**Tracked underwater cleaning crawler for reactor pools**

**Who needs it and why**
- Crews who drain a flooded refuelling pool. Dirt left on the steel floor dries out and becomes airborne.
- They need a tethered tracked crawler that scrubs the floor under water and sends the loosened dirt to their filter.

**Cleaning**
- Swath of at least 220 mm, working both forwards and backwards.
- Travel at 0.2 m/s and turn on the spot. The hose must not steer the machine.
- At least 12 m³/h through 25 m of 2 inch hose, with 1 m of head left for the filter.
- Cross weld beads up to 1 mm high. Debris must not jam the machine.

**Size and handling**
- At most 620 mm long, 520 mm wide and 280 mm high, without hose, tether and lifting ropes.
- At most 32 kg in air with payload.
- Sinks by itself, but weighs under 90 N in water with payload.
- Lowered on one line. Lands within 5 degrees of level.
- Carries 1 kg of customer's equipment, such as a dose probe or camera.

**Environment**
- 15 m deep, in demineralised water, with radiation.
- Easy to rinse clean.
- No part may come loose in the pool.
- A leak must raise an alarm at the poolside.

**Supply**
- At most 750 W at the crawler, DC below 60 V, over a 25 m tether.

**Service**
- A failed motor or tether is changed on deck without opening any other sealed housing.
- Wearing parts of the cleaning gear can be adjusted or replaced.

**Business**
- 12 machines a year.
- Premium product: a failure in the pool costs far more than the machine. Even so, this volume must carry its own tooling.
- Processes and suppliers are open.

---

**What holds the crawler to the floor**

Everything it pushes with comes from its weight in water plus suction. I aim for about 60 N of weight. The suction should add 60 to 100 N, an estimate still to be tested. At a friction of 0.5, the tracks can then push with 60 to 80 N.

This settles the number of rollers. A roller of 70 mm at 2 N m pulls with 2 / 0.035 = 57 N. A single one would use up nearly all the grip. Two rollers turning in opposite senses cancel each other's pull, and both sweep inward to the suction.

**Pump aboard, motors in separate cans**

A pump on deck would have to draw the hose's whole loss as vacuum, would need priming, and could collapse the hose. A submerged pump is always primed and keeps the hose under pressure, so it goes aboard.

One dry hull between the side plates, 530 x 268 x 100 mm, would give 14 litres of buoyancy. But five rotating shafts would enter it, and one failed seal would lose 139 N of lift and every motor. I give each motor its own can and leave the frame open to rinsing.

A motor inside each roller also loses. A 54 mm can in a 70 mm roller leaves 8 mm for fins that must wear by 5. The roller motors sit above, and toothed belts run down to the rollers.

**Lift on top**

Without added buoyancy the machine would weigh about 150 N in water, over the limit. A slab of rigid foam, 560 x 420 x 55 mm, holds about 10.8 litres. At 150 kg/m³ it lifts 10.8 x 0.85 x 9.81 = 90 N. On top, it also keeps the machine upright.

Two 133 g steel weights at the front of the near plate level it. Both plates have the seat, so more can be added for a payload.

**Frame and lifting**

Two routed plates of 8 mm 6061 aluminium carry everything. Three ties, the pump's bridge and the hood join them. Four stainless posts clamp the slab and screw into lugs on the plates, so the lifting load bypasses the foam. Four rope legs of equal length run from the posts to one ring, which takes the lifting line.

Each post is sized for 150 N along its rope. The sideways part is 87 N, 53 mm above the lug. On the M12 x 1.5 core that gives 4,600 N mm / 103 mm³ = 45 MPa, against a yield of about 200 MPa for 316. All 29.2 kg in air on two legs would make it 52 MPa.

Strapped to the posts, a payload could work loose in the pool. It therefore gets a bracket, folded from 3 mm aluminium, which the collars of the two rear posts clamp to the slab. M5 screws with lock nuts hold the payload to the front of the fold, 25 mm ahead of the posts.

**Tracks**

- **Need:** Pushing at the limit of grip takes 40 N a track, or 40 x 0.0525 = 2.1 N m at the wheel. A turn on the spot takes less: 0.5 x 160 x 0.3 / 4 = 6 N m of scrubbing, over a 355 mm gauge, is 17 N a track.
- **Drive:** A 40 W motor with 26:1 planetary gearing and a 20:60 gear pair gives 6 N m, with a 12 N m peak. At 37 rpm and 330 mm a turn, that is 0.2 m/s.
- **Teeth:** The acetal gear sees 12 / 0.045 = 267 N at peak, about 40 MPa at the tooth root. It runs wet against a stainless pinion.
- **Bearings:** The pinion overhangs its front bearing, which carries 3.1 times the tooth load, which the 20 degree flanks raise to 285 N at peak: about 445 N rated and 890 N at peak. A 6802's static rating is 0.8 to 1.3 kN by make, so the make must be specified.
- **Wheels:** They are milled acetal with open pockets and run on polymer bushes that water lubricates. The belt's pull therefore never reaches the gearhead.
- **Lower run:** A polyethylene bar on a bent bracket presses the belt to the floor between the wheels.

**Keeping water out of the drives**

All four drives use the same design of can, nose, cap and output shaft. At 15 m the water presses each cap home with 0.15 x 1,810 = 270 N, so its small screws needn't hold against the depth.

Two lip seals rated for 5 bar run on a hardened 420 stainless land. Whatever passes them drains under the bearings to a leak probe. A second probe lies under the cable gland. With one in the pump and one in the junction box, that makes ten.

**Rollers and skirts**

Each roller is a solid hexagon bar with five moulded EPDM sleeves, 250 mm in all. Short identical sleeves need only one small mould, but whether 120 a year can carry it isn't shown yet. It is the one mould in the product.

The fins reach 2 mm into the floor. Screws lower the bearing blocks by up to 5 mm as they wear. Folded shrouds and rubber skirts close each roller into the suction. The side and corner skirts hang 1.5 mm off the floor, clear of a 1 mm weld bead.

**Moving the dirt**

I choose 14 m³/h, which is 2 m/s in a 50 mm bore. Under the hood, 13 mm above the floor, two streams 263 mm wide move at about 0.57 m/s if they share the flow evenly.

The impeller is 66 mm across. At 3,500 rpm its tip runs at 12.1 m/s, and u²/g is 14.9 m. A head coefficient of 0.355 gives 5.3 m. The hose takes 0.03 x 25 / 0.05 x 0.2 = 3 m. With strainer, flap and skirts I estimate 3.9 m, which leaves 1.4 m for the filter.

The strainer's slots are 5 mm wide and the tightest volute gap is 7 mm, so compact debris that enters also leaves. A rubber flap keeps dirt in the hose when the pump stops. The hose turns in an acetal swivel near the middle, so it has little leverage on the heading.

**How the pieces are made**

Twelve a year rules out castings.
- Sheet parts are laser-cut, and folded where needed. Their outlines are free, but folds need corner relief.
- Round parts are turned, with sealing seats cut in as few chuckings as possible.
- Volute, inlet and junction box are milled from solid.
- Motors, belts, bearings, seals, hose and connectors are bought.

**Cables**

Supplies and drivers stay at the poolside. There are no encoders, because radiation harms them, and the operator steers by sight. The tether is gripped on the far plate before its plug, so no pull reaches the connector. Five wet-mate sockets on the junction box take the motor leads. Their pole counts and shell size keep a plug out of another kind's socket.

**Assembly and service**

Drives, pump and junction box are built and leak-tested on the bench. Drives go onto the plates, then hood and pump join the far plate, and the near plate closes the frame. Box, ties, inlet, shrouds and rollers follow, then tracks, corner guides, slab, payload bracket and ropes.

Two screws from below free strainer, flap and inlet. Each roller drops out once its corner skirts, belt and block screws are off. The corner housings at both its ends come off first: each covers one screw of a corner skirt, and the one over the belt also covers screws that must be loosened to slacken the belt. Every screw gets thread locker.

**Check against the brief**

- **Size:** met, at 560 x 466 x 249 mm over slab, guides and posts, within 620 x 520 x 280.
- **Mass:** to be tested. The budget was 24 kg, but the pieces add up to about 27.5 kg. Payload and its trim weights bring that to 29.2 kg.
- **Weight in water:** to be tested. Estimated at 62 N bare, and up to 78 N with a dense payload and its trim.
- **Lowering on one line:** to be tested. The four rope legs meet at a single ring.
- **Level:** to be tested. Estimated within 3.2 degrees in pitch and 1 in roll, without payload. Up to 0.2 of the pitch comes from the payload's bracket, which weighs 0.5 N in water and lies 104 mm behind the ring. The ring is 247 mm above the slab's middle, so that gives at most 0.5 x 104 / (62 x 247) = 0.0034 rad.
- **Payload:** to be tested for level. Lift and mass allow 1 kg, at an estimated 78 of 90 N and 29.2 of 32 kg, and it bolts to its bracket with lock nuts. If dense and right at the rear posts, it would need about seven more trim weights. Ahead of the fold, one that is 50 mm deep lies 50 mm further forward. With the bracket counted, that saves 9 x 50 - 0.5 x 104 = 398 N mm, and each trim weight levels 1.14 x 192 = 219 N mm. About five more are then enough, three on the near plate and two on the far one. They must come with every crawler, with two M5 x 55 screws for the near plate and two M5 x 25 for the far one, but aren't in the parts list yet.
- **Swath:** met, at 250 mm against 220, and both ways, with a roller at each end.
- **Speed and turning:** to be tested. The drives give 0.2 m/s with torque to spare, but floor friction and hose drag are assumed. To steer the machine from 37 mm off its middle, the hose would have to pull with 6 / 0.037 = 162 N.
- **Flow and head:** to be tested. Estimated at 14 m³/h with 1.4 m left for the filter.
- **Weld beads:** met for a single bead, with 0.5 mm to spare under the lowest skirts. Where two beads lie close together, the machine can rock over one and brush the other with a rubber skirt, by up to 0.3 mm.
- **Debris:** to be tested. The passages suit the strainer's 5 mm slots, but these are 26 mm long and let slivers in, and the tracks and roller belts run open.
- **Power:** met for the 750 W, open for the DC. In steady running the 24 V and 48 V supplies give 24 x 11.4 + 48 x 9.2 = 715 W. With every driver at its own limit it would be 24 x 22.8 + 48 x 10 = 1,030 W for up to 2 s. The poolside drivers therefore share a limit that keeps the crawler itself within 750 W and cuts the rollers' current first. At worst this leaves the rollers 750 - 48 x 10 - 24 x 7 = 102 W, or 2.1 A each, about half of what they take in steady running. Whether the rollers still start under load has to be tested. The supplies keep the voltage limit: the higher one is set to 52 V, to make up for the tether's drop. But the pump gets three phases switched from it, not DC. The buyer must be asked about that, and any peaks above 60 V filtered at the driver.
- **Depth, leak alarm, rinsing and locked screws:** to be tested.
- **Demineralised water:** open. The buyer must say whether anodised aluminium and the PVC in slab and float may touch it.
- **Radiation:** to be tested. Acetal tolerates dose poorly, so wheels, gears and pump casing may need replacing by dose. The buyer has to give that dose, which the leak probes' amplifier in the junction box must survive too.
- **Service:** met. Each motor and the tether unplug outside the sealed box, and the rollers adjust.
- **Cost:** not costed. The sleeves' mould needs a quote first.

**Weak spots that stay open**

- The guides stand 108 mm outside the swept width, so a strip along each side wall needs another pass, driven head-on. Even that leaves about 40 mm at the wall, and a square of 108 mm in each corner of the pool. Dirt there would dry out and become airborne, so both must be vacuumed with a nozzle on a pole before the pool is drained. Whether the crews can do that is a question for the buyer.
- The slab reaches 19 mm beyond the guides at front and rear, so it meets a wall first. It needs a rubber edge there, which isn't in the model yet.
- At 12 N m a track's slack run, tensioned to 115 N, is almost loose. Only a jammed track gets that far, because the grip gives way earlier. If the belt jumps teeth in a jam test, the drivers' current limit must come down.

design.py (build123d, millimetres) builds the pieces and their assembly, and ends with product, the parts list, where each made piece names the folder of its shop programs. Its other words: bodies: what moves as one, the first standing still; joins: how the copies of a body hold; joints: a tree, each at 0 in the pose drawn; couples: gears, screws, belts and cables; rolls: how it runs on the floor; cables: drawn only; order: each copy with the way it comes from, and how far; show: about six seconds of the product at work; along: threaded on before the wire is fixed; limbs: a latch, tab or flap that bends as part of its piece; yearly: how many are made in a year; spec: the ratings, loads, sizes and flows of such a product; drives: what moves each axis; tools: tool points with their payload. Part 1 of 4:

FILE: design.py
"""Tracked underwater decontamination crawler: two tracks, two cleaning rollers, one pump, under a buoyancy slab."""
import math

from build123d import *


LEAD_IN = 0.5

# ---- Buoyancy slab, posts and rods
FRAME_TOP = 150
SLAB_L, SLAB_W, SLAB_T = 560, 420, 55
SLAB_CORNER, SLAB_EDGE = 8, 3
WING_Y = 113
DECK_REAR, DECK_FRONT = -222, 260
NOTCH_X, NOTCH_Y = -138, 72
PUMP_X, PUMP_OPENING = 133, 112
HOSE_X, HOSE_Y, HOSE_OPENING = 14, 34, 70
POST_X, POST_OFFSET, POST_D, POST_HOLE = 133, 10, 12, 12.5
POST_HEAD_D, POST_NECK_D, POST_COLLAR, POST_NECK_L = 18, 11, 3, 15
POST_WASHER_D, POST_WASHER_T = 30, 3.04  # as thick as the payload bracket's sheet
PAYLOAD_FOLD, PAYLOAD_FOLD_L, PAYLOAD_FOLD_H, PAYLOAD_GAP_L = 25, 120, 36, 250
PAYLOAD_HOLE_Z, PAYLOAD_HOLE_YS = 22, (-45, -15, 15, 45)
ROD_D, ROD_L, ROD_SHIFT, ROD_Z, ROD_HOLE = 12, 550, 5, 238, 12.2
ROD_SCREW, POST_THREAD = 5, 17
LUG_T, LUG_PITCH, LUG_R, LUG_EYE_R = 12.7, 68, 8, 13
LUG_ROOM_L, LUG_ROOM_W, LUG_ROOM_R = 90, 36, 9

# ---- Frame
PLATE_IN, PLATE_T, PLATE_END, PLATE_BOTTOM, PLATE_CORNER = 134, 8, 265, 13, 6
PLATE_OUT, PLATE_MID = PLATE_IN + PLATE_T, PLATE_IN + PLATE_T / 2
WINDOW_AT, WINDOW_L, WINDOW_H, WINDOW_R = (25, 104), 124, 58, 15
TIE_D, TIE_THREAD, TIES = 12, 15, [(-192, 140), (-84, 140), (192, 140)]
TRIM_X, TRIM_Z, TRIM_W, TRIM_H, TRIM_T, TRIM_SCREW_DZ, TRIM_WEIGHTS = 176, 102, 30, 60, 9.53, 18, 2

# ---- Suction hood, roller shrouds and skirts
HOOD_T, HOOD_BEND, HOOD_X, HOOD_TOP, HOOD_NOTCH = 1.9, 2, 189, 36, 6
HOOD_FLOOR = PLATE_BOTTOM + HOOD_T
HOOD_SCREW_Z, HOOD_SCREW_XS = 27.5, (-165, -75, 75, 165)
SHROUD_R, SHROUD_PLAY, SHROUD_EDGES, SHROUD_NOTCH = 37, 0.2, (16, 14), 3  # its inner and outer edge above the floor
TAB_W, TAB_H, TAB_RELIEF, TAB_SCREW_X, TAB_SCREW_Z = 24, 18, 2, 5, 61
SKIRT_T, SKIRT_TOP, SIDE_GAP, END_SKIRT_TOP, SUCTION_GAP = 3, 38, 1.5, 30, 5
CORNER_SKIRT_TOP, JOURNAL_SLOT_W, YOKE_L, YOKE_H, YOKE_SCREW_Z = 45, 22, 73, 17, 24
SKIRT_HOLE, SKIRT_SPACER_D, SKIRT_SPACER_L = 7.7, 8, 2.5  # the screws clamp the spacers, and squeeze the rubber to their length
HOOD_Y, SHROUD_Y, SKIRT_GIVE = PLATE_IN - SKIRT_SPACER_L, PLATE_IN - SHROUD_PLAY, (SKIRT_T - SKIRT_SPACER_L) / 2
STRIP_T, STRIP_L, STRIP_W, STRIP_SCREW_Z, STRIP_SCREW_YS = 3.04, 250, 15, 21, (-108, -36, 36, 108)
SHROUD_NOTCH_TOP = CORNER_SKIRT_TOP + 0.5
CLINCH_HOLE, CLINCH_SHANK, CLINCH_D, CLINCH_T = 5.4, 0.9, 7.9, 2  # self-clinching nut M4

# ---- Tracks: T10 belts, 32 wide, 930 long
WHEEL_X, AXLE_Z, WHEEL_Y = 150, 57, 161
TRACK_PITCH, TRACK_W, TRACK_BACK, TRACK_TOOTH_H, TREAD_L = 10, 32, 2, 2.5, 6
WHEEL_TEETH, WHEEL_D, WHEEL_W, TEETH_W = 33, 103.2, 36, 33
GAP_R, GAP_DEPTH, GAP_FLANK = 2.9, 3.4, 20
RIM_D, HUB_BORE = 109, 22
RIBS, RIB_W, POCKET_RADII, POCKET_DEPTH, POCKET_CORNER = 6, 5, (17, 45), 11, 3.5
BUSH_BORE, BUSH_D, BUSH_FLANGE_D, BUSH_FLANGE_T, BUSH_GRIP = 12.05, 14, 20, 1, 0.05  # ISO 3547 flanged bush, as it sits in its seat
JOURNAL_D, END_PLAY = 11.97, 0.2
HUB_FROM, HUB_TO, WHEEL_BUSH_L, SHOULDER_D = 3, 26, 12, 18
FLANGE_T, FLANGE_SEAT_D, FLANGE_SPIGOT, FLANGE_BORE, WHEEL_SCREW_R, WHEEL_THREAD = 2.5, 28, 2.5, 23, 20, 13
DOWEL_D, DOWEL_L, DOWEL_HOLE_L = 5, 20, 9.2
AXLE_FOOT_D, AXLE_FOOT_T, AXLE_SPIGOT_D, AXLE_SPIGOT_L = 24, 3, 14, 6
IDLER_FOOT_D, IDLER_FOOT_T, IDLER_FLATS, IDLER_SLOT_W = 26, 12, 10, 10.3
IDLER_TRAVEL = (-18, 3)  # back far enough to lift the track over both rims
NUT_W, NUT_T, NUT_TAIL = 22, 7.94, 14
JACK_X, JACK_L, JACK_H, JACK_T, JACK_SCREW_DZ, JACK_SCREW_L = 101, 18, 36, 12.7, 11, 50
AXLE_THREADS = (16, 14)  # depth of the M8 inside and of the M6 outside
AXLE_CAP_D, AXLE_CAP_T = 20, 5
MODULE, GEAR_TEETH, PINION_TEETH, BACKLASH = 1.5, 60, 20, 0.22
GEAR_W, GEAR_HUB_D, GEAR_HUB_L, GEAR_SPIGOT_L, GEAR_BORE = 10.5, 50, 1.5, 2, 19.5
PINION_HUB_D, PINION_FROM, PINION_TEETH_FROM, PINION_TO, PINION_SCREW_Z = 24, 1, 10, 21.5, 5.5
GEAR_CENTRES = MODULE * (GEAR_TEETH + PINION_TEETH) / 2
GUARD_T, GUARD_GAP, GUARD_WALL, GUARD_SCREW_R, GUARD_SCREW_ANGLES, GUARD_EAR_D = 15, 2.5, 5, 33, (-85, -50), 12
SLIDER_L, SLIDER_T, SLIDER_TOP, SLIDER_RAMP = 184, 10, 18, 2
LIP_L, LIP_W, LIP_H = 164, 4, 5
SLIDER_W, SLIDER_Y = TEETH_W + 2 * LIP_W, WHEEL_Y + TEETH_W / 2
BRACKET_L, BRACKET_REACH, BRACKET_H, BRACKET_T, BRACKET_BEND = 176, 41, 26, 3.04, 4
BRACKET_SCREW_X, BRACKET_SCREW_Z, SLIDER_SCREW_Y, SLIDER_SINK = 65, 36, 173, 1

# ---- Drive units; z runs outward along the shaft from the nose's face, and y points down
CAN_D, CAN_BORE, CAN_STOCK_BORE, CAN_L, CAN_SEAT_L = 54, 48, 47, 177, 25
DRIVE_RECESS, DRIVE_HOLE, MOUNT_R, MOUNT_THREAD = 2, 34, 22.5, 11
MOUNT_ANGLES = (15, 115, 205, 295)  # clear of the roller's belt; one is out of step, so that a drive only fits with its drain down
NOSE_T, PLUG_L, PLUG_PLAY, CAP_T, CAP_HOLLOW_D, CAP_HOLLOW_L = 17, 23, 0.1, 6, 36, 15
NOSE_L = NOSE_T + PLUG_L
CORD, GROOVE_W, GROOVE_DEPTH, GROOVES_AT, CAN_SCREW_AT = 2.5, 3.3, 1.95, (11, 17.5), 5
MOUTH_STEP, MOUTH_L, MOUTH_TAPER = 0.7, 7, 2  # a wider mouth lets the O-rings pass the screw holes untouched
SEAL, SEAL_GRIP = (15, 24, 5), 0.2  # radial shaft seal
SHAFT_BEARING = (15, 24, 5, 17.9)  # 6802: bore, outside, width, inner ring
SEAL_SEAT, NOSE_LIP_D, NOSE_LIP_L = 2 * SEAL[2] + LEAD_IN, 21, 6
GUTTER_D, GUTTER_W, DRAIN_D, DRAIN_R, DRAIN_NOTCH_W, DRAIN_NOTCH_DEPTH = 28, 3, 3, 15, 13, 2.5
GUTTER_Z = -SEAL_SEAT - NOSE_LIP_L / 2
PILOT_D, PILOT_L, MOTOR_SCREW_R, SINK_D, SINK_DEPTH, BONDED_T = 25, 2, 17.5, 8, 7.5, 1
NOSE_SEAT, SOCKET_SEAT = SEAL_SEAT + NOSE_LIP_L, NOSE_L - PILOT_L - END_PLAY
GEARHEAD_D, GEARHEAD_L, MOTOR_D, MOTOR_L, MOTOR_SHAFT_D, MOTOR_SHAFT_L = 42, 56, 40, 71, 10, 18
GEARMOTOR_L = GEARHEAD_L + MOTOR_L
MOTOR_KEY_W, MOTOR_KEY_L, MOTOR_KEY_Z, MOTOR_KEY_FLOOR = 3, 12, 10, 3.2  # DIN 6885 on a 10 shaft
SHAFT_D, SHAFT_END, SHAFT_COLLAR_D, SHAFT_GRIP, SHAFT_PLAY = 12, 22, 17, 0.01, 0.02
LAND_PLAY, CONE_D, CONE_L = 0.03, 13.6, 2  # the DIN 3760 lead-in that opens a seal's lip
SOCKET_D, SOCKET_END, SOCKET_L, SOCKET_SLOT_L = 10.1, -37.5, 16.5, 14
KEY_W, KEY_L, KEY_Z, KEY_FLOOR, KEYWAY_TO = 4, 14, 13, 3.5, 7.8  # DIN 6885 on a 12 shaft
TEST_PLUG_R, TEST_PLUG_ANGLE, GLAND_L, GLAND_THREAD, GLAND_ROOM_D = 15, 135, 22, 8, 20
PROBE_L, PROBE_W, PROBE_T, CAN_PROBE_R = 10, 4, 1.6, 20.5
DRIVE_Y = PLATE_IN + DRIVE_RECESS
DRIVE_L = NOSE_T + CAN_L + CAP_T
TRACK_MOTOR_ANGLES = {-1: 70, 1: 12}  # where each pinion stands about its wheel

# ---- Cleaning rollers: AT5 belts, 10 wide, 260 long, which run inboard of the tracks and their wheels
ROLLER_X, ROLLER_Z, ROLLER_D, ROLLER_DROP = 228, 33, 70, 5
ROLLER_MOTOR_X, BELT_CENTRES = 225, 80
ROLLER_MOTOR_Z = ROLLER_Z + math.sqrt(BELT_CENTRES**2 - (ROLLER_X - ROLLER_MOTOR_X) ** 2)
MOTOR_TRAVEL, MOTOR_SLOT_W = (-6, 2), 20  # the drive slides up to tension its belt, and down to follow a lowered roller
CORE_FLATS, CORE_L, CORE_COLLAR_D = 19, 251, 18
SLEEVES, SLEEVE_L, SLEEVE_D, SLEEVE_FLATS, FINS, FIN_T = 5, 50, 30, 18.2, 8, 2.5
BLOCK_L, BLOCK_H, BLOCK_T, BLOCK_R, BLOCK_PLAY, BLOCK_GAP, ROLLER_BUSH_L = 52, 20, 7.94, 3, 0.3, 1, 9
BLOCK_SCREW_X, BLOCK_THREAD, HEIGHT_SCREW_X, HEIGHT_SCREW_L = 19, 16, 11.5, 20
NOTCH_TOP = ROLLER_Z + BLOCK_H / 2 + BLOCK_GAP
BELT_PITCH, BELT_W, BELT_BACK, BELT_TOOTH_H = 5, 10, 1.5, 1.2
PULLEY_TEETH, PULLEY_D, PULLEY_FLANGE_D, PULLEY_FLANGE_T = 20, 30.6, 36, 1
PULLEY_FROM, PULLEY_HUB_L, PULLEY_FACE = 8, 1, 11
PULLEY_W, PULLEY_MID = PULLEY_HUB_L + 2 * PULLEY_FLANGE_T + PULLEY_FACE, PULLEY_HUB_L + PULLEY_FLANGE_T + PULLEY_FACE / 2
KEY_SHIFT = PULLEY_FROM + KEY_L / 2 - KEY_Z  # a roller's key starts where its pulley does, 2 clear of bush and block

# ---- Corner housings and wall guides
TREAD_GAP, CORNER_W, CORNER_H, CORNER_Z, CORNER_R = 5, 46, 124, 81, 4
CORNER_IN = WHEEL_X + IDLER_TRAVEL[1] + AXLE_Z + TREAD_GAP  # clear of the tread with the idler jacked right out
CORNER_ROOM_X, CORNER_ROOM_W = 251, 32
CORNER_SCREW_X, CORNER_SCREW_DZ, CORNER_SINK_D, CORNER_SINK = 257.5, 32, 11, 14
CORNER_BOTTOM = CORNER_Z - CORNER_H / 2
GUIDE_X, GUIDE_Y, GUIDE_D, GUIDE_T, GUIDE_BORE, GUIDE_PLAY = 240, 212, 42, 10.5, 14, 0.4
GUIDE_HEAD_D, GUIDE_HEAD_T = 32, 3
FOOT_T, FOOT_SCREW_Y, FOOT_PITCH, FOOT_R, FOOT_EYE_R, FOOT_THREAD = 6.35, 181, 24, 9, 14, 15.5

# ---- Pump; x and y run from its axis
CASING_Z, CASING_H, CASING_FLOOR, CASING_CORNER = 53, 41, 15, 14
CASING_SHAPE = [(58, -39), (58, 44), (23, 75), (-146, 75), (-159, 56), (-159, 12), (-146, -7), (-66, -7), (-52, -35), (0, -77)]
CASING_SCREWS = [(47, -37), (47, 42), (-10, 68), (-80, 68), (-152, 53), (-152, 15), (-80, 5), (-46, -30), (0, -66)]
CUTWATER_GAP, VOLUTE_SHIFT, CHANNEL_R, CUTWATER_ANGLE, CUTWATER_R = 7, 4.5, 23, 145, 2.5
CASING_GROOVE_AT, CASING_GROOVE_BEND, HOUSING_RING, COLLAR_RING, INLET_RING = 4.2, 12, 71, 63, 64  # the last three are bores of O-rings
OUTLET = (HOSE_X - PUMP_X, HOSE_Y)
INLET_SHAPE, INLET_PLAY, INLET_BORE, INLET_SPIGOT_D = (80, 120, 16), 0.5, 44, 68
INLET_SCREW_Y, INLET_THREAD, CHAMBER_SHAPE, CHAMBER_H = 52.5, 11.2, (62, 88, 6), 30
INLET_DRILL, INLET_GROOVE_Z, INLET_LEAD_IN = 12.5, 10, 1  # the inlet's threads end 2.5 under the volute
STRAINER_T, STRAINER_W, STRAINER_L, STRAINER_X, STRAINER_PITCH, STRAINER_ROWS = 4.76, 5, 26, 15.5, 9, 9  # the slots are 2 narrower than the cutwater's gap
FLAP_SHAPE, FLAP_T, FLAP_SEAT, FLAP_PLAY = (70, 94, 9), 2, 1.6, 0.3
LEAF_L, LEAF_W, FLAP_SLIT, FLAP_OPEN = 30, 82, 2, 60
INLET_Z = PLATE_BOTTOM + STRAINER_T
BRIDGE_Z, BRIDGE_T, BRIDGE_ARM_W, BRIDGE_SCREW_X, BRIDGE_THREAD, BRIDGE_CORNER = CASING_Z + CASING_H, 10, 46, 15, 14, 8
BRIDGE_TOP = BRIDGE_Z + BRIDGE_T
IMPELLER_D, DISC_T, IMPELLER_H, IMPELLER_HUB_D, IMPELLER_HUB_L, IMPELLER_GAP = 66, 4, 24, 20, 14, 1
SEAL_WELL_D, SEAL_WELL, BOSS_D, BOSS_L, BOSS_BLEND, FLUSH_D, FLUSH_R = 33, 8, 40, 10.5, 3, 2.5, 14.5
HUB_END, PUMP_KEY_Z = SEAL_WELL + IMPELLER_HUB_L, SEAL_WELL + IMPELLER_HUB_L / 2
VANES, VANE_T, VANE_PATH = 5, 3, [(18, 0), (24.5, 33), (31, 59)]  # radius and angle
PUMP_SHAFT_D, PUMP_KEY_W, PUMP_KEY_L, PUMP_KEY_FLOOR, PUMP_KEYWAY_TO = 10, 3, 10, 3.2, 6.4
HOUSING_D, HOUSING_H, LID_T = 100, 85, 6
HOUSING_BORE, HOUSING_FLOOR, HOUSING_SPIGOT_D, HOUSING_SCREW_R = 88, 20, 38, 29
HOUSING_FLAT, HOUSING_FLAT_H, HOUSING_GLAND_Z, PUMP_PROBE_R = 49, 40, 30, 18
SUMP_W, SUMP_R, SUMP_Z, HOUSING_SCREW_TURN, PUMP_SCREW_TURN = 16, 43, 11, 60, 30
FACE_SEAL_D, FACE_HEAD_L, FACE_SEAT_D, FACE_SEAT_L, GREASE_L = 28, 12, 25, 6, 5  # mechanical seal for a 15 shaft
FACE_Z = FACE_SEAT_L - SEAL_WELL - IMPELLER_GAP - BRIDGE_T  # the faces run in the pumped water, 3 under the volute's roof
PUMP_SEAL_Z = FACE_Z + FACE_HEAD_L + GREASE_L
PUMP_MOTOR_D, PUMP_MOTOR_L, PUMP_PILOT_D, PUMP_SCREW_R, PUMP_SINK = 72, 54, 22, 25, 5.5
LID_HOLLOW_D, LID_HOLLOW_L, LID_THREAD = 76, 14, 9
PRY_W, PRY_DEPTH, LID_SINK_D, LID_SINK = 2, 3, 12, 5

# ---- Hose and swivel
TAIL_D, TAIL_BORE, TAIL_L, TAIL_BEAD_D, TAIL_BEADS = 51, 46, 131, 52.2, (98, 122)  # tail for a 2 inch hose
SWIVEL_D, SWIVEL_L, SWIVEL_PLAY, SWIVEL_GROOVE_Z, SWIVEL_GROOVE_DEPTH = 58, 22, 0.2, 11, 2.15
COLLAR_D, COLLAR_T, COLLAR_HUB_D, COLLAR_H, COLLAR_SCREW_R = 96, 8, 66, 28, 40
COLLAR_SCREW_ANGLES = (60, 120, 240, 300)  # outside the casing's O-ring
HOSE_D, HOSE_ROOT_D, HOSE_BORE, CUFF_D, RIB_PITCH = 57, 54.4, 49.8, 55, 9.5
HOSE_FROM, CUFF_L, HOSE_RISE, HOSE_BENDS = 185, 55, 110, [(280, 58), (470, 49)]  # radius and angle
CLAMP_Z, CLAMP_W, CLAMP_T = 208, 12, 0.8

# ---- Junction box
BOX_AT, BOX_L, BOX_W, BOX_H, BOX_CORNER = (10, -77), 112, 100, 56, 6
BOX_WALL, BOX_FLOOR, BOX_LEDGE, BOX_ROOM_R, WELL_L, WELL_R = 9, 5, 10, 14, 70, 8
BOX_GROOVE_AT, BOX_LID_T, BOX_THREAD, BOARD_THREAD = 4, 8, 9.5, 5.5
BOX_LID_SCREWS, BOX_FOOT_SCREWS, BOARD_SCREWS = (100, 88), (103, 40), (77, 36)  # spacings
TETHER_AT = (-25, 30)  # y and z in the rear wall
LEAD_BULKHEAD, PUMP_BULKHEAD, TETHER_BULKHEAD = (12, 17, 16), (16, 22, 20), (20, 27, 24)  # thread, flats, thread for the locking sleeve
# The lid's sockets, with 21 or more between their sleeves: rear roller, near track, far track, pump, front roller
SOCKET_KINDS, LID_BULKHEADS = ("Roller", "Lead", "Lead", "Pump", "Roller"), (LEAD_BULKHEAD, LEAD_BULKHEAD, LEAD_BULKHEAD, PUMP_BULKHEAD, LEAD_BULKHEAD)
LID_SOCKETS, LID_PLUG = [(-34, -29), (-34, 29), (0, 0), (34, -29), (34, 29)], (0, -33)
ELBOW_TURNS = (180, 120, 180, 0, 60)  # the way that each socket's flat faces, and so its lead leaves
STEM_L, STEM_FLAT, STEM_PLAY, STEM_NUT_T, STEM_NUT_FLATS = 13, 1, 0.15, 4, {12: 15, 16: 19}
BULKHEAD_H, SLEEVE_FROM, SLEEVE_TO, ELBOW_Z, ELBOW_L, TETHER_PLUG_L = 20, 7, 24, 31, 24, 62
BOARD_L, BOARD_W, BOARD_T, BOARD_R = 90, 58, 1.6, 12
SOCKET_XS, SOCKET_Y, TETHER_SOCKET_Y, LEAK_SOCKET_AT = (-30.5, -18, -5.5, 7.92, 21.5), 13, -20, (28.5, -22)
PROBE_SOCKET_XS, PROBE_SOCKET_Y, BOX_PROBE_AT = (*SOCKET_XS, 30.5), 23.5, (20, 22)

# ---- Tether grip, on the far side plate under the slab's notch: a ribbed DIN 3015 clamp of group 2
GRIP_X, GRIP_Z, GRIP_W, GRIP_H, GRIP_HALF, GRIP_SCREW_X, GRIP_PLATE_T = -170, 93, 42, 30, 16.5, 13, 3
GRIP_RIBS, GRIP_BITE = (-9, -3, 3, 9), 0.4
GRIP_Y = PLATE_IN - GRIP_HALF

# ---- Bridle
ROPE_D, LINE_D, TETHER_D = 9, 6, 12
LEAD_D, LEAD_BEND, TETHER_BEND = 6.5, 20, 43
RING_AT, RING_D, RING_WIRE = (-16, 0, 424), 56, 8
FLOAT_AT, FLOAT_WAY, FLOAT_D, FLOAT_L, FLOAT_BORE, FLOAT_GROOVES = (-20, -42, 591), (-0.67, 0.23, 0.7), 52, 84, 9, (-18, 8)
LANYARD_D, LANYARD_TAIL = 8, (-14, -6, 682)
LANYARD_KNEE, LANYARD_BEND, KNOT_D, KNOT_SEAT = 16, 8.4, 14, 9
EYE_KNEE, EYE_L, SPLICE_D, SPLICE_L = 14, 42, 13, 46
SEIZING_RISE, SEIZING_L, LASHING_D, LASHING_W = 19, 12, 3, 25.5
SLING_BIGHT = (5, 14.3, 11)  # beside and below the ring's centre, and half the run through it
# All four legs have the same length, so that the crawler hangs level
SLING_WAYS = {-1: ([(-107, -131, 335), (-79, -109, 392), (-49, -49, 412)], [(20, -29, 406), (53, -69, 403), (85, -105, 367), (103, -110, 319)]),
              1: ([(-115, 130, 351, 14), (-67, 90, 386), (-41, 55, 399)], [(18, -7, 406), (54, -22, 398), (86, 64, 298)])}

# ---- ISO metric threads, clearance holes and ISO 10642 heads
PITCH = {3: 0.5, 4: 0.7, 5: 0.8, 6: 1.0, 8: 1.25, 10: 1.5, 12: 1.5, 16: 1.5, 20: 1.5, 24: 1.5}
CLEAR = {3: 3.4, 4: 4.5, 5: 5.5, 6: 6.6, 8: 9}
SUNK_HEAD = 2.24
UP, DOWN = (Align.CENTER, Align.CENTER, Align.MIN), (Align.CENTER, Align.CENTER, Align.MAX)
SIDES = (-1, 1)


def polar(radius, angle, centre=(0, 0)):
    return (centre[0] + radius * math.cos(math.radians(angle)), centre[1] + radius * math.sin(math.radians(angle)))


def circle_of(radius, count=4, start=45):
    return [polar(radius, start + 360 * k / count) for k in range(count)]


def corners_of(spacing):
    return [(i * spacing[0] / 2, j * spacing[1] / 2) for i in SIDES for j in SIDES]


def facing(origin, way, x_dir=None):
    """A place whose z points along way."""
    return Location(Plane(origin=origin, x_dir=x_dir, z_dir=way))


def outward(side, x, y, z, turn=0):
    """A place y from the middle on the near (-1) or far (1) side; z points outward, x is turned up from the front."""
    along, up = polar(1, turn)
    return facing((x, side * y, z), (0, side, 0), (along, 0, up))


def radial(radius, angle, z):
    """A place on a cylinder about Z, with z pointing away from the axis."""
    return facing((*polar(radius, angle), z), (*polar(1, angle), 0), (0, 0, 1))


def under(x, y, z=0):
    return Pos(x, y, z) * Rot(180, 0, 0)


POSTS = [(end * POST_X, side * (PLATE_MID - end * POST_OFFSET)) for side in SIDES for end in SIDES]
LUGS = [Pos(x, math.copysign(PLATE_MID, y)) * Rot(0, 0, 0 if x * y < 0 else 180) for x, y in POSTS]
TOE = math.degrees(math.atan(POST_OFFSET / POST_X))
TRACK_MOTORS = {side: polar(GEAR_CENTRES, angle, (-WHEEL_X, AXLE_Z)) for side, angle in TRACK_MOTOR_ANGLES.items()}
ROLLER_MOTORS = {side: (-side * ROLLER_MOTOR_X, ROLLER_MOTOR_Z) for side in SIDES}  # the rear one on the far plate, the front one on the near


# ================================================================ features that many pieces share
def half_section(*corners):
    """Half a turned piece's section from (radius, z) corners; a third number chamfers that corner."""
    points = []
    for before, corner, after in zip((corners[-1], *corners), corners, (*corners[1:], corners[0])):
        if len(corner) == 2:
            points.append(corner)
        else:
            here = Vector(corner[:2])
            points += [tuple(here + (Vector(other[:2]) - here).normalized() * corner[2])[:2] for other in (before, after)]
    with BuildSketch(Plane.XZ) as section:
        Polygon(*points, align=None)
    return section.sketch


def hole(d, depth):
    Cylinder(d / 2, depth, align=DOWN, mode=Mode.SUBTRACT)


def tapped(d, depth):
    """A blind thread, with the tapping drill three pitches deeper."""
    hole(d, depth)
    hole(round(d - PITCH[d], 1), depth + 3 * PITCH[d])


def countersunk(d, depth, sink=0.0):
    head = SUNK_HEAD * d / 2 + sink
    hole(CLEAR[d], depth)
    Cone(CLEAR[d] / 2, head, head - CLEAR[d] / 2, align=DOWN, mode=Mode.SUBTRACT)


def plug_root(plug, z, way):
    """The corners of the step at a plug's root, which fills the mouth of its bore; the plug runs that way from z."""
    return [(plug + MOUTH_STEP, z), (plug + MOUTH_STEP, z + way * MOUTH_L), (plug, z + way * (MOUTH_L + MOUTH_STEP))]


def mouth(bore, z, way):
    """The corners of a bore's wider mouth at z, from the outside in; the bore runs that way."""
    return [(bore / 2 + MOUTH_STEP, z, 0.3), (bore / 2 + MOUTH_STEP, z + way * (MOUTH_L + 0.2)), (bore / 2, z + way * (MOUTH_L + 0.2 + MOUTH_TAPER))]


def ring_groove(bore, z, depth=GROOVE_DEPTH):
    """The section of an O-ring's groove in a plug for that bore."""
    root = bore / 2 - depth
    return half_section((root, z - GROOVE_W / 2), (bore, z - GROOVE_W / 2), (bore, z + GROOVE_W / 2), (root, z + GROOVE_W / 2))


def face_groove(ring, z):
    """The section of the groove for an O-ring of that bore, in a face at z that looks up."""
    inner, outer = (ring + CORD - GROOVE_W) / 2, (ring + CORD + GROOVE_W) / 2
    return half_section((inner, z - GROOVE_DEPTH), (outer, z - GROOVE_DEPTH), (outer, z), (inner, z))


def key_seat(z, floor=KEY_FLOOR, width=KEY_W, length=KEY_L):
    with BuildSketch(Plane.YZ.offset(floor)) as seat:
        with Locations((0, z)):
            SlotOverall(length, width, rotation=90)
    return seat.sketch


def keyed_bore(d=SHAFT_D, width=KEY_W, to=KEYWAY_TO):
    with BuildSketch() as bore:
        Circle(d / 2)
        Rectangle(to, width, align=(Align.MIN, Align.CENTER))
    return bore.sketch


def gear_outline(teeth, z):
    """Involute teeth of 20 degrees, the first on +X."""
    pressure = math.radians(20)
    pitch = MODULE * teeth / 2
    base, tip, root = pitch * math.cos(pressure), pitch + MODULE, pitch - 1.25 * MODULE
    involute = lambda angle: math.tan(angle) - angle
    half = lambda r: math.degrees((math.pi * MODULE / 2 - BACKLASH) / (2 * pitch) + involute(pressure) - involute(math.acos(min(base / r, 1))))
    start = max(base, root)
    radii = (start, (2 * start + tip) / 3 + 0.15 * MODULE, tip)
    with BuildSketch(Plane.XY.offset(z)) as outline:
        with BuildLine():
            for k in range(teeth):
                at, step = 360 * k / teeth, 360 / teeth
                for way in SIDES:
                    ThreePointArc(*(polar(r, at + way * half(r)) for r in radii))
                    if root < start:
                        Line(polar(root, at + way * half(start)), polar(start, at + way * half(start)))
                ThreePointArc(polar(tip, at - half(tip)), polar(tip, at), polar(tip, at + half(tip)))
                ThreePointArc(polar(root, at + half(start)), polar(root, at + step / 2), polar(root, at + step - half(start)))
        make_face()
    return outline.sketch


def tooth_places(centres, radius, teeth, pitch):
    """Where a belt's teeth stand round two equal wheels on the X axis; y points into the loop."""
    wrap, places = teeth * pitch / 2, []
    for k in range(round(2 * (centres + wrap) / pitch)):
        half, run = divmod(k * pitch, centres + wrap)
        angle = max(run - centres, 0) / wrap * 180
        places.append(Rot(0, 0, 180 * half) * Pos(min(run, centres) - centres / 2, 0) * Rot(0, 0, angle) * Pos(0, -radius))
    return places


# ================================================================ top
def make_buoyancy_slab():
    """Rigid closed-cell PVC foam under a white polyurethane skin."""
    x, y = SLAB_L / 2, SLAB_W / 2
    with BuildPart() as slab:
        with BuildSketch() as plan:
            Polygon((-x, -y), (x, -y), (x, -WING_Y), (DECK_FRONT, -WING_Y), (DECK_FRONT, WING_Y), (x, WING_Y), (x, y), (-x, y), (-x, WING_Y),
                    (NOTCH_X, WING_Y), (NOTCH_X, NOTCH_Y), (DECK_REAR, NOTCH_Y), (DECK_REAR, -WING_Y), (-x, -WING_Y), align=None)
            fillet(plan.vertices(), SLAB_CORNER)
        extrude(amount=SLAB_T)
        fillet(slab.faces().sort_by(Axis.Z)[-1].edges(), SLAB_EDGE)
        with Locations((PUMP_X, 0, SLAB_T)):
            hole(PUMP_OPENING, SLAB_T)
        with Locations((HOSE_X, HOSE_Y, SLAB_T)):
            hole(HOSE_OPENING, SLAB_T)
        with Locations(*[(*at, SLAB_T) for at in POSTS]):
            hole(POST_HOLE, SLAB_T)
        with BuildSketch():
            with Locations(*[at * Pos(0, (POST_OFFSET + LUG_EYE_R - LUG_R) / 2) for at in LUGS]):
                RectangleRounded(LUG_ROOM_L, LUG_ROOM_W, LUG_ROOM_R)
        extrude(amount=LUG_T, mode=Mode.SUBTRACT)
    return slab.part


POST_SHANK = SLAB_T + POST_WASHER_T
POST_EYE = ROD_Z - FRAME_TOP
POST_TOP = POST_EYE + ROD_D / 2 + ROD_SCREW


def make_lifting_post():
    """Its collar clamps the slab, its neck takes a rope's eye, and the rod through its head keeps it from unscrewing."""
    shank, head, neck = POST_D / 2, POST_HEAD_D / 2, POST_SHANK + POST_COLLAR
    with BuildPart() as post:
        revolve(half_section((0, 0), (shank, 0, 1), (shank, POST_SHANK), (head, POST_SHANK), (head, neck), (POST_NECK_D / 2, neck), (POST_NECK_D / 2, neck + POST_NECK_L),
                             (head, neck + POST_NECK_L), (head, POST_TOP, 1.5), (0, POST_TOP)), Axis.Z)
        with Locations(radial(head, 0, POST_EYE)):
            hole(ROD_HOLE, POST_HEAD_D)
        with Locations((0, 0, POST_TOP)):
            hole(ROD_SCREW, POST_TOP - POST_EYE)
    return post.part


def make_post_washer():
    with BuildPart() as washer:
        revolve(half_section((POST_HOLE / 2, 0), (POST_WASHER_D / 2, 0), (POST_WASHER_D / 2, POST_WASHER_T, 1), (POST_HOLE / 2, POST_WASHER_T)), Axis.Z)
    return washer.part


def make_payload_bracket():
    """Lies under the rear posts' collars in place of washers, clear of the tether. The payload is bolted to the front of its fold, with lock nuts."""
    post_y = PLATE_MID + POST_OFFSET
    fold = Plane(origin=(PAYLOAD_FOLD, 0, 0), x_dir=(-1, 0, 0), z_dir=(0, 1, 0))
    with BuildPart() as bracket:
        with BuildSketch():
            SlotCenterToCenter(2 * post_y, POST_WASHER_D, rotation=90)
            with Locations((-POST_WASHER_D / 2, 0)):
                RectangleRounded(POST_WASHER_D, PAYLOAD_GAP_L, 6, mode=Mode.SUBTRACT)
            with Locations(*[(0, side * post_y) for side in SIDES]):
                Circle(POST_HOLE / 2, mode=Mode.SUBTRACT)
        extrude(amount=POST_WASHER_T)
        extrude(bent_leg(fold, POST_WASHER_T, BRACKET_BEND, PAYLOAD_FOLD - 5, PAYLOAD_FOLD_H), PAYLOAD_FOLD_L / 2, both=True)
        fillet(bracket.edges().filter_by(Axis.X).group_by(Axis.Z)[-1], 5)
        with Locations(*[facing((PAYLOAD_FOLD, y, PAYLOAD_HOLE_Z), (1, 0, 0)) for y in PAYLOAD_HOLE_YS]):
            hole(CLEAR[5], POST_WASHER_T)
    return bracket.part


def make_rod():
    with BuildPart() as rod:
        Cylinder(ROD_D / 2, ROD_L)
        chamfer(rod.edges().filter_by(GeomType.CIRCLE), LEAD_IN)
    return rod.part


def lug_outline(pitch, offset, radius, eye):
    """A rounded triangle: two screw ears on the X axis and an eye at y = offset."""
    slant = math.degrees(math.atan2(offset, pitch / 2) + math.asin((eye - radius) / math.hypot(offset, pitch / 2)))
    ear, top = polar(radius, 90 - slant, (pitch / 2, 0)), polar(eye, 90 - slant, (0, offset))
    with BuildSketch() as outline:
        with BuildLine():
            Line((0, -radius), (pitch / 2, -radius))
            ThreePointArc((pitch / 2, -radius), (pitch / 2 + radius, 0), ear)
            Line(ear, top)
            RadiusArc(top, (0, offset + eye), -eye)
            mirror(about=Plane.YZ)
        make_face()
    return outline.sketch


def make_post_lug():
    with BuildPart() as lug:
        extrude(lug_outline(LUG_PITCH, POST_OFFSET, LUG_R, LUG_EYE_R), LUG_T, dir=(0, 0, 1))
        with Locations((0, POST_OFFSET, LUG_T)):
            hole(POST_D, LUG_T)
        with Locations(*[(end * LUG_PITCH / 2, 0, LUG_T) for end in SIDES]):
            countersunk(4, LUG_T)
    return lug.part


# ================================================================ frame
LUG_THREAD = 14
LUG_SCREW_XS = [end * POST_X + way * LUG_PITCH / 2 for end in SIDES for way in SIDES]
BRIDGE_SCREWS = [(PUMP_X + end * BRIDGE_SCREW_X, BRIDGE_Z + BRIDGE_T / 2) for end in SIDES]
HOOD_SCREWS = [(x, HOOD_SCREW_Z) for x in HOOD_SCREW_XS]
BRACKET_SCREWS = [(end * BRACKET_SCREW_X, BRACKET_SCREW_Z) for end in SIDES]
GRIP_SCREWS = [(GRIP_X + end * GRIP_SCREW_X, GRIP_Z) for end in SIDES]
JACK_SCREWS = [(JACK_X, AXLE_Z + way * JACK_SCREW_DZ) for way in SIDES]
TRIM_SCREWS = [(TRIM_X, TRIM_Z + way * TRIM_SCREW_DZ) for way in SIDES]
SHROUD_SCREWS = [(end * ROLLER_X + way * TAB_SCREW_X, TAB_SCREW_Z) for end in SIDES for way in SIDES]
CORNER_SCREWS = [(end * CORNER_SCREW_X, CORNER_Z + way * CORNER_SCREW_DZ) for end in SIDES for way in SIDES]
BLOCK_SCREW_XS = [end * ROLLER_X + way * BLOCK_SCREW_X for end in SIDES for way in SIDES]
IDLER_SLOT = (WHEEL_X + IDLER_TRAVEL[0] - NUT_TAIL, WHEEL_X + IDLER_TRAVEL[1] + IDLER_FLATS / 2)
GUARD_SCREWS = {side: [polar(GUARD_SCREW_R, turn - side * angle, TRACK_MOTORS[side]) for angle in GUARD_SCREW_ANGLES] for side, turn in TRACK_MOTOR_ANGLES.items()}
MOUNT_SCREWS, SLIDE_SCREWS = ({side: [polar(MOUNT_R, 90 - side * (90 + angle), at) for angle in MOUNT_ANGLES] for side, at in motors.items()} for motors in (TRACK_MOTORS, ROLLER_MOTORS))
YOKE_SCREW_XS = [way * (BLOCK_L / 2 + BLOCK_PLAY / 2 + PLATE_END - ROLLER_X) / 2 for way in SIDES]
YOKE_SCREWS = [(end * ROLLER_X + x, YOKE_SCREW_Z) for end in SIDES for x in YOKE_SCREW_XS]


def plate_threads(side):
    """The threads through a side plate, by size."""
    return {4: GUARD_SCREWS[side], 5: BRACKET_SCREWS + CORNER_SCREWS + JACK_SCREWS + TRIM_SCREWS, **({6: GRIP_SCREWS} if side > 0 else {})}


def motor_slots(spots, width):
    """Upright slots as long as a roller drive's travel."""
    with BuildSketch() as slots:
        with Locations(*[(x, z + sum(MOTOR_TRAVEL) / 2) for x, z in spots]):
            SlotCenterToCenter(MOTOR_TRAVEL[1] - MOTOR_TRAVEL[0], width, rotation=90)
    return slots.sketch


def side_plate(side):
    """Built where it stands. Each plate carries a track's drive and a roller's, the far one also the tether's grip."""
    outside = lambda spots: Locations(*[outward(side, x, PLATE_OUT, z) for x, z in spots])
    with BuildPart() as plate:
        with BuildSketch(Plane.XZ.offset(-side * PLATE_MID)) as outline:
            with Locations((0, (FRAME_TOP + PLATE_BOTTOM) / 2)):
                RectangleRounded(2 * PLATE_END, FRAME_TOP - PLATE_BOTTOM, PLATE_CORNER)
            with Locations(*[(end * ROLLER_X, 0) for end in SIDES]):
                RectangleRounded(BLOCK_L + BLOCK_PLAY, 2 * NOTCH_TOP, BLOCK_R + 0.5, mode=Mode.SUBTRACT)
            fillet([v for v in outline.vertices() if abs(v.Y - PLATE_BOTTOM) < 0.01 and abs(abs(v.X) - ROLLER_X) < BLOCK_L / 2 + 1], BLOCK_R)
            with Locations(WINDOW_AT):
                RectangleRounded(WINDOW_L, WINDOW_H, WINDOW_R, mode=Mode.SUBTRACT)
            with Locations((sum(IDLER_SLOT) / 2, AXLE_Z)):
                SlotCenterToCenter(IDLER_SLOT[1] - IDLER_SLOT[0], IDLER_SLOT_W, mode=Mode.SUBTRACT)
            add(motor_slots([ROLLER_MOTORS[side]], MOTOR_SLOT_W), mode=Mode.SUBTRACT)
            add(motor_slots(SLIDE_SCREWS[side], CLEAR[4]), mode=Mode.SUBTRACT)
        extrude(amount=PLATE_T / 2, both=True)
        with BuildSketch(Plane.XZ.offset(-side * PLATE_IN)):
            add(motor_slots([ROLLER_MOTORS[side]], CAN_D + PLUG_PLAY))
            with Locations(TRACK_MOTORS[side]):
                Circle((CAN_D + PLUG_PLAY) / 2)
        extrude(amount=DRIVE_RECESS, both=True, mode=Mode.SUBTRACT)
        with outside([(-WHEEL_X, AXLE_Z)]):
            hole(AXLE_SPIGOT_D, PLATE_T)
        with outside([TRACK_MOTORS[side]]):
            hole(DRIVE_HOLE, PLATE_T)
        with outside(MOUNT_SCREWS[side] + HOOD_SCREWS + YOKE_SCREWS):
            countersunk(4, PLATE_T)
        with outside(TIES):
            hole(CLEAR[6], PLATE_T)
        with outside(BRIDGE_SCREWS):
            hole(CLEAR[5], PLATE_T)
        with outside(SHROUD_SCREWS):
            hole(CLEAR[4], PLATE_T)
        for d, spots in plate_threads(side).items():
            with outside(spots):
                hole(d, PLATE_T)
        with Locations(*[(x, side * PLATE_MID, FRAME_TOP) for x in LUG_SCREW_XS]):
            tapped(4, LUG_THREAD)
        with Locations(*[under(x, side * PLATE_MID, NOTCH_TOP) for x in BLOCK_SCREW_XS]):
            tapped(4, BLOCK_THREAD)
    return plate.part


def make_near_side_plate():
    return side_plate(-1)


def make_far_side_plate():
    return side_plate(1)


def make_cross_tie():
    with BuildPart() as tie:
        Cylinder(TIE_D / 2, 2 * PLATE_IN)
        chamfer(tie.edges().filter_by(GeomType.CIRCLE), LEAD_IN)
        with Locations(Pos(0, 0, PLATE_IN), under(0, 0, -PLATE_IN)):
            tapped(6, TIE_THREAD)
    return tie.part


def make_trim_weight():
    """Two on the near plate level the crawler in water. Both plates have the seat, for as many more as a payload on the rear deck needs."""
    with BuildPart() as weight:
        with BuildSketch():
            RectangleRounded(TRIM_W, TRIM_H, 3)
            with Locations(*[(0, way * TRIM_SCREW_DZ) for way in SIDES]):
                Circle(CLEAR[5] / 2, mode=Mode.SUBTRACT)
        extrude(amount=TRIM_T)
    return weight.part


def bent_leg(plane, thickness, bend, flat, leg):
    """The section of a bent edge: its outer corner is the plane's origin, the flat runs along +x and the leg along +y."""
    with BuildSketch(plane) as section:
        Polygon((0, 0), (flat, 0), (flat, thickness), (thickness, thickness), (thickness, leg), (0, leg), align=None)
        fillet(section.vertices().sort_by_distance((0, 0))[0], bend + thickness)
        fillet(section.vertices().sort_by_distance((thickness, thickness))[0], bend)
    return section.sketch


BOX_SCREWS = [(BOX_AT[0] + x, BOX_AT[1] + y) for x, y in corners_of(BOX_FOOT_SCREWS)]


def grown(shape, by):
    """A rounded rectangle's length, width and radius, offset outward."""
    return shape[0] + 2 * by, shape[1] + 2 * by, shape[2] + by


def make_suction_hood():
    """A belly close over the floor: the water under it runs fast enough to carry grit from both rollers to the strainer."""
    with BuildPart() as hood:
        with BuildSketch(Plane.XY.offset(PLATE_BOTTOM)):
            Rectangle(2 * (HOOD_X - HOOD_NOTCH), 2 * (HOOD_Y - HOOD_NOTCH))
            with Locations((PUMP_X, 0)):
                RectangleRounded(*grown(INLET_SHAPE, INLET_PLAY), mode=Mode.SUBTRACT)
            with Locations(*BOX_SCREWS):
                Circle(CLEAR[4] / 2, mode=Mode.SUBTRACT)
        extrude(amount=HOOD_T)
        for angle, reach, span in ((0, HOOD_X, HOOD_Y), (90, HOOD_Y, HOOD_X), (180, HOOD_X, HOOD_Y), (270, HOOD_Y, HOOD_X)):
            edge = Plane(origin=(*polar(reach, angle), PLATE_BOTTOM), x_dir=(*polar(-1, angle), 0), z_dir=(*polar(1, angle + 90), 0))
            extrude(bent_leg(edge, HOOD_T, HOOD_BEND, HOOD_NOTCH, HOOD_TOP - PLATE_BOTTOM), span - HOOD_NOTCH, both=True)
        with Locations(*[outward(side, x, HOOD_Y, z) for side in SIDES for x, z in HOOD_SCREWS]):
            hole(CLINCH_HOLE, HOOD_T)
    return hood.part


def shroud_corners(reach):
    """Half an octagon on two legs, that far from the roller's axis."""
    facet = reach * math.tan(math.radians(22.5))
    inner, outer = (z - ROLLER_Z for z in SHROUD_EDGES)
    return [(-reach, inner), (-reach, facet), (-facet, reach), (facet, reach), (reach, facet), (reach, outer)]


def make_roller_shroud():
    """Shuts a roller into the suction, so that what its fins throw can only leave under the hood. The roller's axis is Y, and +X points away from the hood."""
    inside, outside = shroud_corners(SHROUD_R), shroud_corners(SHROUD_R + HOOD_T)
    with BuildPart() as shroud:
        with BuildSketch(Plane.XZ):
            with BuildLine():
                FilletPolyline(*inside, radius=HOOD_BEND)
                FilletPolyline(*outside, radius=HOOD_BEND + HOOD_T)
                Line(inside[0], outside[0])
                Line(inside[-1], outside[-1])
            make_face()
        extrude(amount=SHROUD_Y, both=True)
        with Locations(*[(way * SHROUD_R, side * PLATE_IN, SHROUD_NOTCH_TOP - ROLLER_Z) for way in SIDES for side in SIDES]):
            Box(3 * HOOD_T, 2 * SHROUD_NOTCH, SHROUD_NOTCH_TOP, align=DOWN, mode=Mode.SUBTRACT)
        with Locations(*[(0, side * PLATE_IN, SHROUD_R) for side in SIDES]):
            Box(TAB_W + 2 * TAB_RELIEF, 2 * HOOD_NOTCH, 3 * HOOD_T, mode=Mode.SUBTRACT)
        for side in SIDES:
            edge = Plane(origin=(0, side * PLATE_IN, SHROUD_R + HOOD_T), x_dir=(0, -side, 0), z_dir=(side, 0, 0))
            extrude(bent_leg(edge, HOOD_T, HOOD_BEND, HOOD_NOTCH, TAB_H), TAB_W / 2, both=True)
        with Locations(*[outward(side, way * TAB_SCREW_X, PLATE_IN, TAB_SCREW_Z - ROLLER_Z) for side in SIDES for way in SIDES]):
            hole(CLINCH_HOLE, HOOD_T)
        with Locations(*[facing((SHROUD_R + HOOD_T, y, STRIP_SCREW_Z - ROLLER_Z), (1, 0, 0)) for y in STRIP_SCREW_YS]):
            hole(CLINCH_HOLE, HOOD_T)
    return shroud.part


def skirt(length, gap, top, holes, holes_z):
    """A rubber strip that hangs from top to gap above the floor; its screws lie on the X axis."""
    with BuildPart() as strip:
        with BuildSketch():
            with Locations((0, (top + gap) / 2 - holes_z)):
                RectangleRounded(length, top - gap, 1)
            with Locations(*[(x, 0) for x in holes]):
                Circle(SKIRT_HOLE / 2, mode=Mode.SUBTRACT)
        extrude(amount=SKIRT_T)
    return strip.part


def make_side_skirt():
    return skirt(2 * HOOD_X, SIDE_GAP, SKIRT_TOP, HOOD_SCREW_XS, HOOD_SCREW_Z)


def make_end_skirt():
    return skirt(2 * SHROUD_Y, SUCTION_GAP, END_SKIRT_TOP, STRIP_SCREW_YS, STRIP_SCREW_Z)


def journal_slot():
    """Lets a corner skirt and its yoke up past the roller's journal, and the roller down as it wears."""
    with BuildSketch() as slot:
        with Locations((0, ROLLER_Z - ROLLER_DROP - YOKE_SCREW_Z + CORNER_SKIRT_TOP / 2)):
            SlotCenterToCenter(CORNER_SKIRT_TOP, JOURNAL_SLOT_W, rotation=90)
    return slot.sketch


def make_corner_skirt():
    """Shuts the end of a roller's chamber, from the side skirt to the end skirt. It comes off with two screws, so that the roller can drop out."""
    with BuildPart() as corner:
        add(skirt(2 * (SHROUD_R + HOOD_T), SIDE_GAP, CORNER_SKIRT_TOP, YOKE_SCREW_XS, YOKE_SCREW_Z))
        extrude(journal_slot(), SKIRT_T, mode=Mode.SUBTRACT)
    return corner.part


def make_skirt_yoke():
    """Clamps a corner skirt to the side plate."""
    with BuildPart() as yoke:
        with BuildSketch():
            with Locations((0, PLATE_BOTTOM + YOKE_H / 2 - YOKE_SCREW_Z)):
                RectangleRounded(YOKE_L, YOKE_H, 3)
            add(journal_slot(), mode=Mode.SUBTRACT)
            with Locations(*[(x, 0) for x in YOKE_SCREW_XS]):
                Circle(4 / 2, mode=Mode.SUBTRACT)
        extrude(amount=STRIP_T)
    return yoke.part


def make_skirt_strip():
    with BuildPart() as strip:
        with BuildSketch():
            RectangleRounded(STRIP_L, STRIP_W, 3)
            with Locations(*[(x, 0) for x in STRIP_SCREW_YS]):
                Circle(CLEAR[4] / 2, mode=Mode.SUBTRACT)
        extrude(amount=STRIP_T)
    return strip.part


# ================================================================ tracks
def tooth_gap():
    """One gap of a T10 wheel, on +X: a round root between straight flanks."""
    centre, lip = WHEEL_D / 2 - GAP_DEPTH + GAP_R, 3
    root = polar(GAP_R, 90 + GAP_FLANK, (centre, 0))
    edge = polar(lip, GAP_FLANK, root)
    with BuildSketch() as gap:
        with BuildLine():
            ThreePointArc(root, (centre - GAP_R, 0), (root[0], -root[1]))
            Polyline((root[0], -root[1]), (edge[0], -edge[1]), edge, root)
        make_face()
    return gap.sketch


DOWELS = circle_of(WHEEL_SCREW_R, 2, 90)


def make_track_wheel():
    """Solid behind its open pockets, so that a jet reaches every face; it runs on two polymer bushes, which the water lubricates."""
    seat, bore, rim = FLANGE_SEAT_D / 2, BUSH_D / 2, RIM_D / 2
    gap = tooth_gap()
    with BuildPart() as wheel:
        revolve(half_section((seat, 0, LEAD_IN), (WHEEL_D / 2, 0), (WHEEL_D / 2, TEETH_W), (rim, TEETH_W), (rim, WHEEL_W, 1), (HUB_BORE / 2, WHEEL_W, LEAD_IN),
                             (HUB_BORE / 2, HUB_TO), (bore, HUB_TO, LEAD_IN), (bore, HUB_FROM, LEAD_IN), (seat, HUB_FROM)), Axis.Z)
        with BuildSketch():
            with PolarLocations(0, WHEEL_TEETH):
                add(gap)
        extrude(amount=TEETH_W, mode=Mode.SUBTRACT)
        with BuildSketch(Plane.XY.offset(WHEEL_W)) as pockets:
            Circle(POCKET_RADII[1])
            Circle(POCKET_RADII[0], mode=Mode.SUBTRACT)
            with PolarLocations(0, RIBS):
                Rectangle(RIM_D, RIB_W, align=(Align.MIN, Align.CENTER), mode=Mode.SUBTRACT)
            fillet(pockets.vertices(), POCKET_CORNER)
        extrude(amount=-POCKET_DEPTH, mode=Mode.SUBTRACT)
        with Locations(*[under(*at) for at in circle_of(WHEEL_SCREW_R)]):
            tapped(4, WHEEL_THREAD)
        with Locations(*[under(*at) for at in DOWELS]):
            hole(DOWEL_D, DOWEL_HOLE_L)
    return wheel.part

def make_wheel_flange():
    """Guides the track's inner edge."""
    spigot = FLANGE_SEAT_D / 2 - 0.03
    with BuildPart() as flange:
        revolve(half_section((FLANGE_BORE / 2, -FLANGE_T), (RIM_D / 2, -FLANGE_T), (RIM_D / 2, 0, 0.3), (spigot, 0), (spigot, FLANGE_SPIGOT, LEAD_IN), (FLANGE_BORE / 2, FLANGE_SPIGOT)), Axis.Z)
        with Locations(*circle_of(WHEEL_SCREW_R)):
            hole(CLEAR[4], FLANGE_T)
        with Locations(*DOWELS):
            hole(DOWEL_D + 0.2, FLANGE_T)
    return flange.part


GEAR_L = GEAR_W + GEAR_HUB_L


def make_track_gear():
    """Two dowels, shut in between gear and wheel, carry the torque."""
    spigot = FLANGE_BORE / 2 - 0.03
    with BuildPart() as gear:
        extrude(gear_outline(GEAR_TEETH, -GEAR_L), GEAR_W, dir=(0, 0, 1))
        revolve(half_section((0, -GEAR_HUB_L), (GEAR_HUB_D / 2, -GEAR_HUB_L), (GEAR_HUB_D / 2, 0), (spigot, 0), (spigot, GEAR_SPIGOT_L, LEAD_IN), (0, GEAR_SPIGOT_L)), Axis.Z)
        with Locations((0, 0, GEAR_SPIGOT_L)):
            hole(GEAR_BORE, GEAR_L + GEAR_SPIGOT_L)
        with Locations(*circle_of(WHEEL_SCREW_R)):
            hole(CLEAR[4], GEAR_L)
        with Locations(*DOWELS):
            hole(DOWEL_D, DOWEL_HOLE_L)
    return gear.part


def make_pinion():
    with BuildPart() as pinion:
        extrude(gear_outline(PINION_TEETH, PINION_TEETH_FROM), PINION_TO - PINION_TEETH_FROM, dir=(0, 0, 1))
        revolve(half_section((0, PINION_FROM), (PINION_HUB_D / 2, PINION_FROM, LEAD_IN), (PINION_HUB_D / 2, PINION_TEETH_FROM), (0, PINION_TEETH_FROM)), Axis.Z)
        extrude(keyed_bore(), PINION_TO, mode=Mode.SUBTRACT)
        with Locations(radial(PINION_HUB_D / 2, 90, PINION_SCREW_Z)):
            hole(4, PINION_HUB_D / 2)
    return pinion.part


def make_pinion_guard():
    """Wraps the pinion up to the gear's tips, so that no finger and no rope gets into the mesh; +X points away from the wheel."""
    inside, tips = MODULE * (PINION_TEETH / 2 + 1) + GUARD_GAP, MODULE * (GEAR_TEETH / 2 + 1) + GUARD_GAP
    ears = [polar(GUARD_SCREW_R, angle) for angle in GUARD_SCREW_ANGLES]
    with BuildPart() as guard:
        with BuildSketch() as outline:
            Polygon((0, 0), *ears, align=None)
            offset(amount=GUARD_EAR_D / 2)
            Circle(inside + GUARD_WALL)
            Circle(inside, mode=Mode.SUBTRACT)
            with Locations((-GEAR_CENTRES, 0)):
                Circle(tips, mode=Mode.SUBTRACT)
            fillet([v for v in outline.vertices() if abs((Vector(v) + Vector(GEAR_CENTRES, 0)).length - tips) < 0.01], 1)
            with Locations(*ears):
                Circle(CLEAR[4] / 2, mode=Mode.SUBTRACT)
        extrude(amount=GUARD_T)
    return guard.part


AXLE_SHOULDER = WHEEL_Y + HUB_FROM - BUSH_FLANGE_T - END_PLAY - PLATE_OUT
AXLE_END = WHEEL_Y + HUB_TO + BUSH_FLANGE_T + END_PLAY - PLATE_OUT


def axle_corners(foot_d, foot_t):
    """From the foot on the side plate out to the journal's end."""
    journal = JOURNAL_D / 2
    return [(foot_d / 2, 0), (foot_d / 2, foot_t, LEAD_IN), (SHOULDER_D / 2, foot_t), (SHOULDER_D / 2, AXLE_SHOULDER), (journal, AXLE_SHOULDER), (journal, AXLE_END, LEAD_IN), (0, AXLE_END)]


def make_wheel_axle():
    """Its spigot sets the gears' centres."""
    spigot = AXLE_SPIGOT_D / 2 - 0.025
    with BuildPart() as axle:
        revolve(half_section((0, -AXLE_SPIGOT_L), (spigot, -AXLE_SPIGOT_L, LEAD_IN), (spigot, 0), *axle_corners(AXLE_FOOT_D, AXLE_FOOT_T)), Axis.Z)
        with Locations(under(0, 0, -AXLE_SPIGOT_L)):
            tapped(8, AXLE_THREADS[0])
        with Locations((0, 0, AXLE_END)):
            tapped(6, AXLE_THREADS[1])
    return axle.part


def make_idler_axle():
    """Its flats run in the plate's slot and keep it from turning. The jack screw pushes its foot; the screw through its cap then clamps it."""
    spigot = AXLE_SPIGOT_D / 2
    with BuildPart() as axle:
        revolve(half_section((0, -AXLE_SPIGOT_L), (spigot, -AXLE_SPIGOT_L, LEAD_IN), (spigot, 0), *axle_corners(IDLER_FOOT_D, IDLER_FOOT_T)), Axis.Z)
        with Locations(*[(0, way * (IDLER_FLATS / 2 + spigot), 0) for way in SIDES]):
            Box(AXLE_SPIGOT_D, AXLE_SPIGOT_D, AXLE_SPIGOT_L, align=DOWN, mode=Mode.SUBTRACT)
        with Locations((0, 0, AXLE_END)):
            hole(CLEAR[6], AXLE_END + AXLE_SPIGOT_L)
    return axle.part


def make_idler_nut():
    """The head of a screw in its tail runs in the plate's slot, so it needs no spanner."""
    with BuildPart() as nut:
        with BuildSketch():
            with Locations((-NUT_TAIL / 2, 0)):
                SlotCenterToCenter(NUT_TAIL, NUT_W)
        extrude(amount=NUT_T)
        with Locations((0, 0, NUT_T), (-NUT_TAIL, 0, NUT_T)):
            hole(6, NUT_T)
    return nut.part


JACK_THREAD = facing((-JACK_L / 2, 0, JACK_T / 2), (-1, 0, 0))


def make_jack_block():
    """Carries the screw that tensions the track."""
    with BuildPart() as block:
        with BuildSketch():
            RectangleRounded(JACK_L, JACK_H, 3)
            with Locations(*[(0, way * JACK_SCREW_DZ) for way in SIDES]):
                Circle(CLEAR[5] / 2, mode=Mode.SUBTRACT)
        extrude(amount=JACK_T)
        with Locations(JACK_THREAD):
            hole(6, JACK_L)
    return block.part


def make_axle_cap():
    with BuildPart() as cap:
        revolve(half_section((0, 0), (AXLE_CAP_D / 2, 0), (AXLE_CAP_D / 2, AXLE_CAP_T, LEAD_IN), (0, AXLE_CAP_T)), Axis.Z)
        with Locations((0, 0, AXLE_CAP_T)):
            countersunk(6, AXLE_CAP_T)
    return cap.part
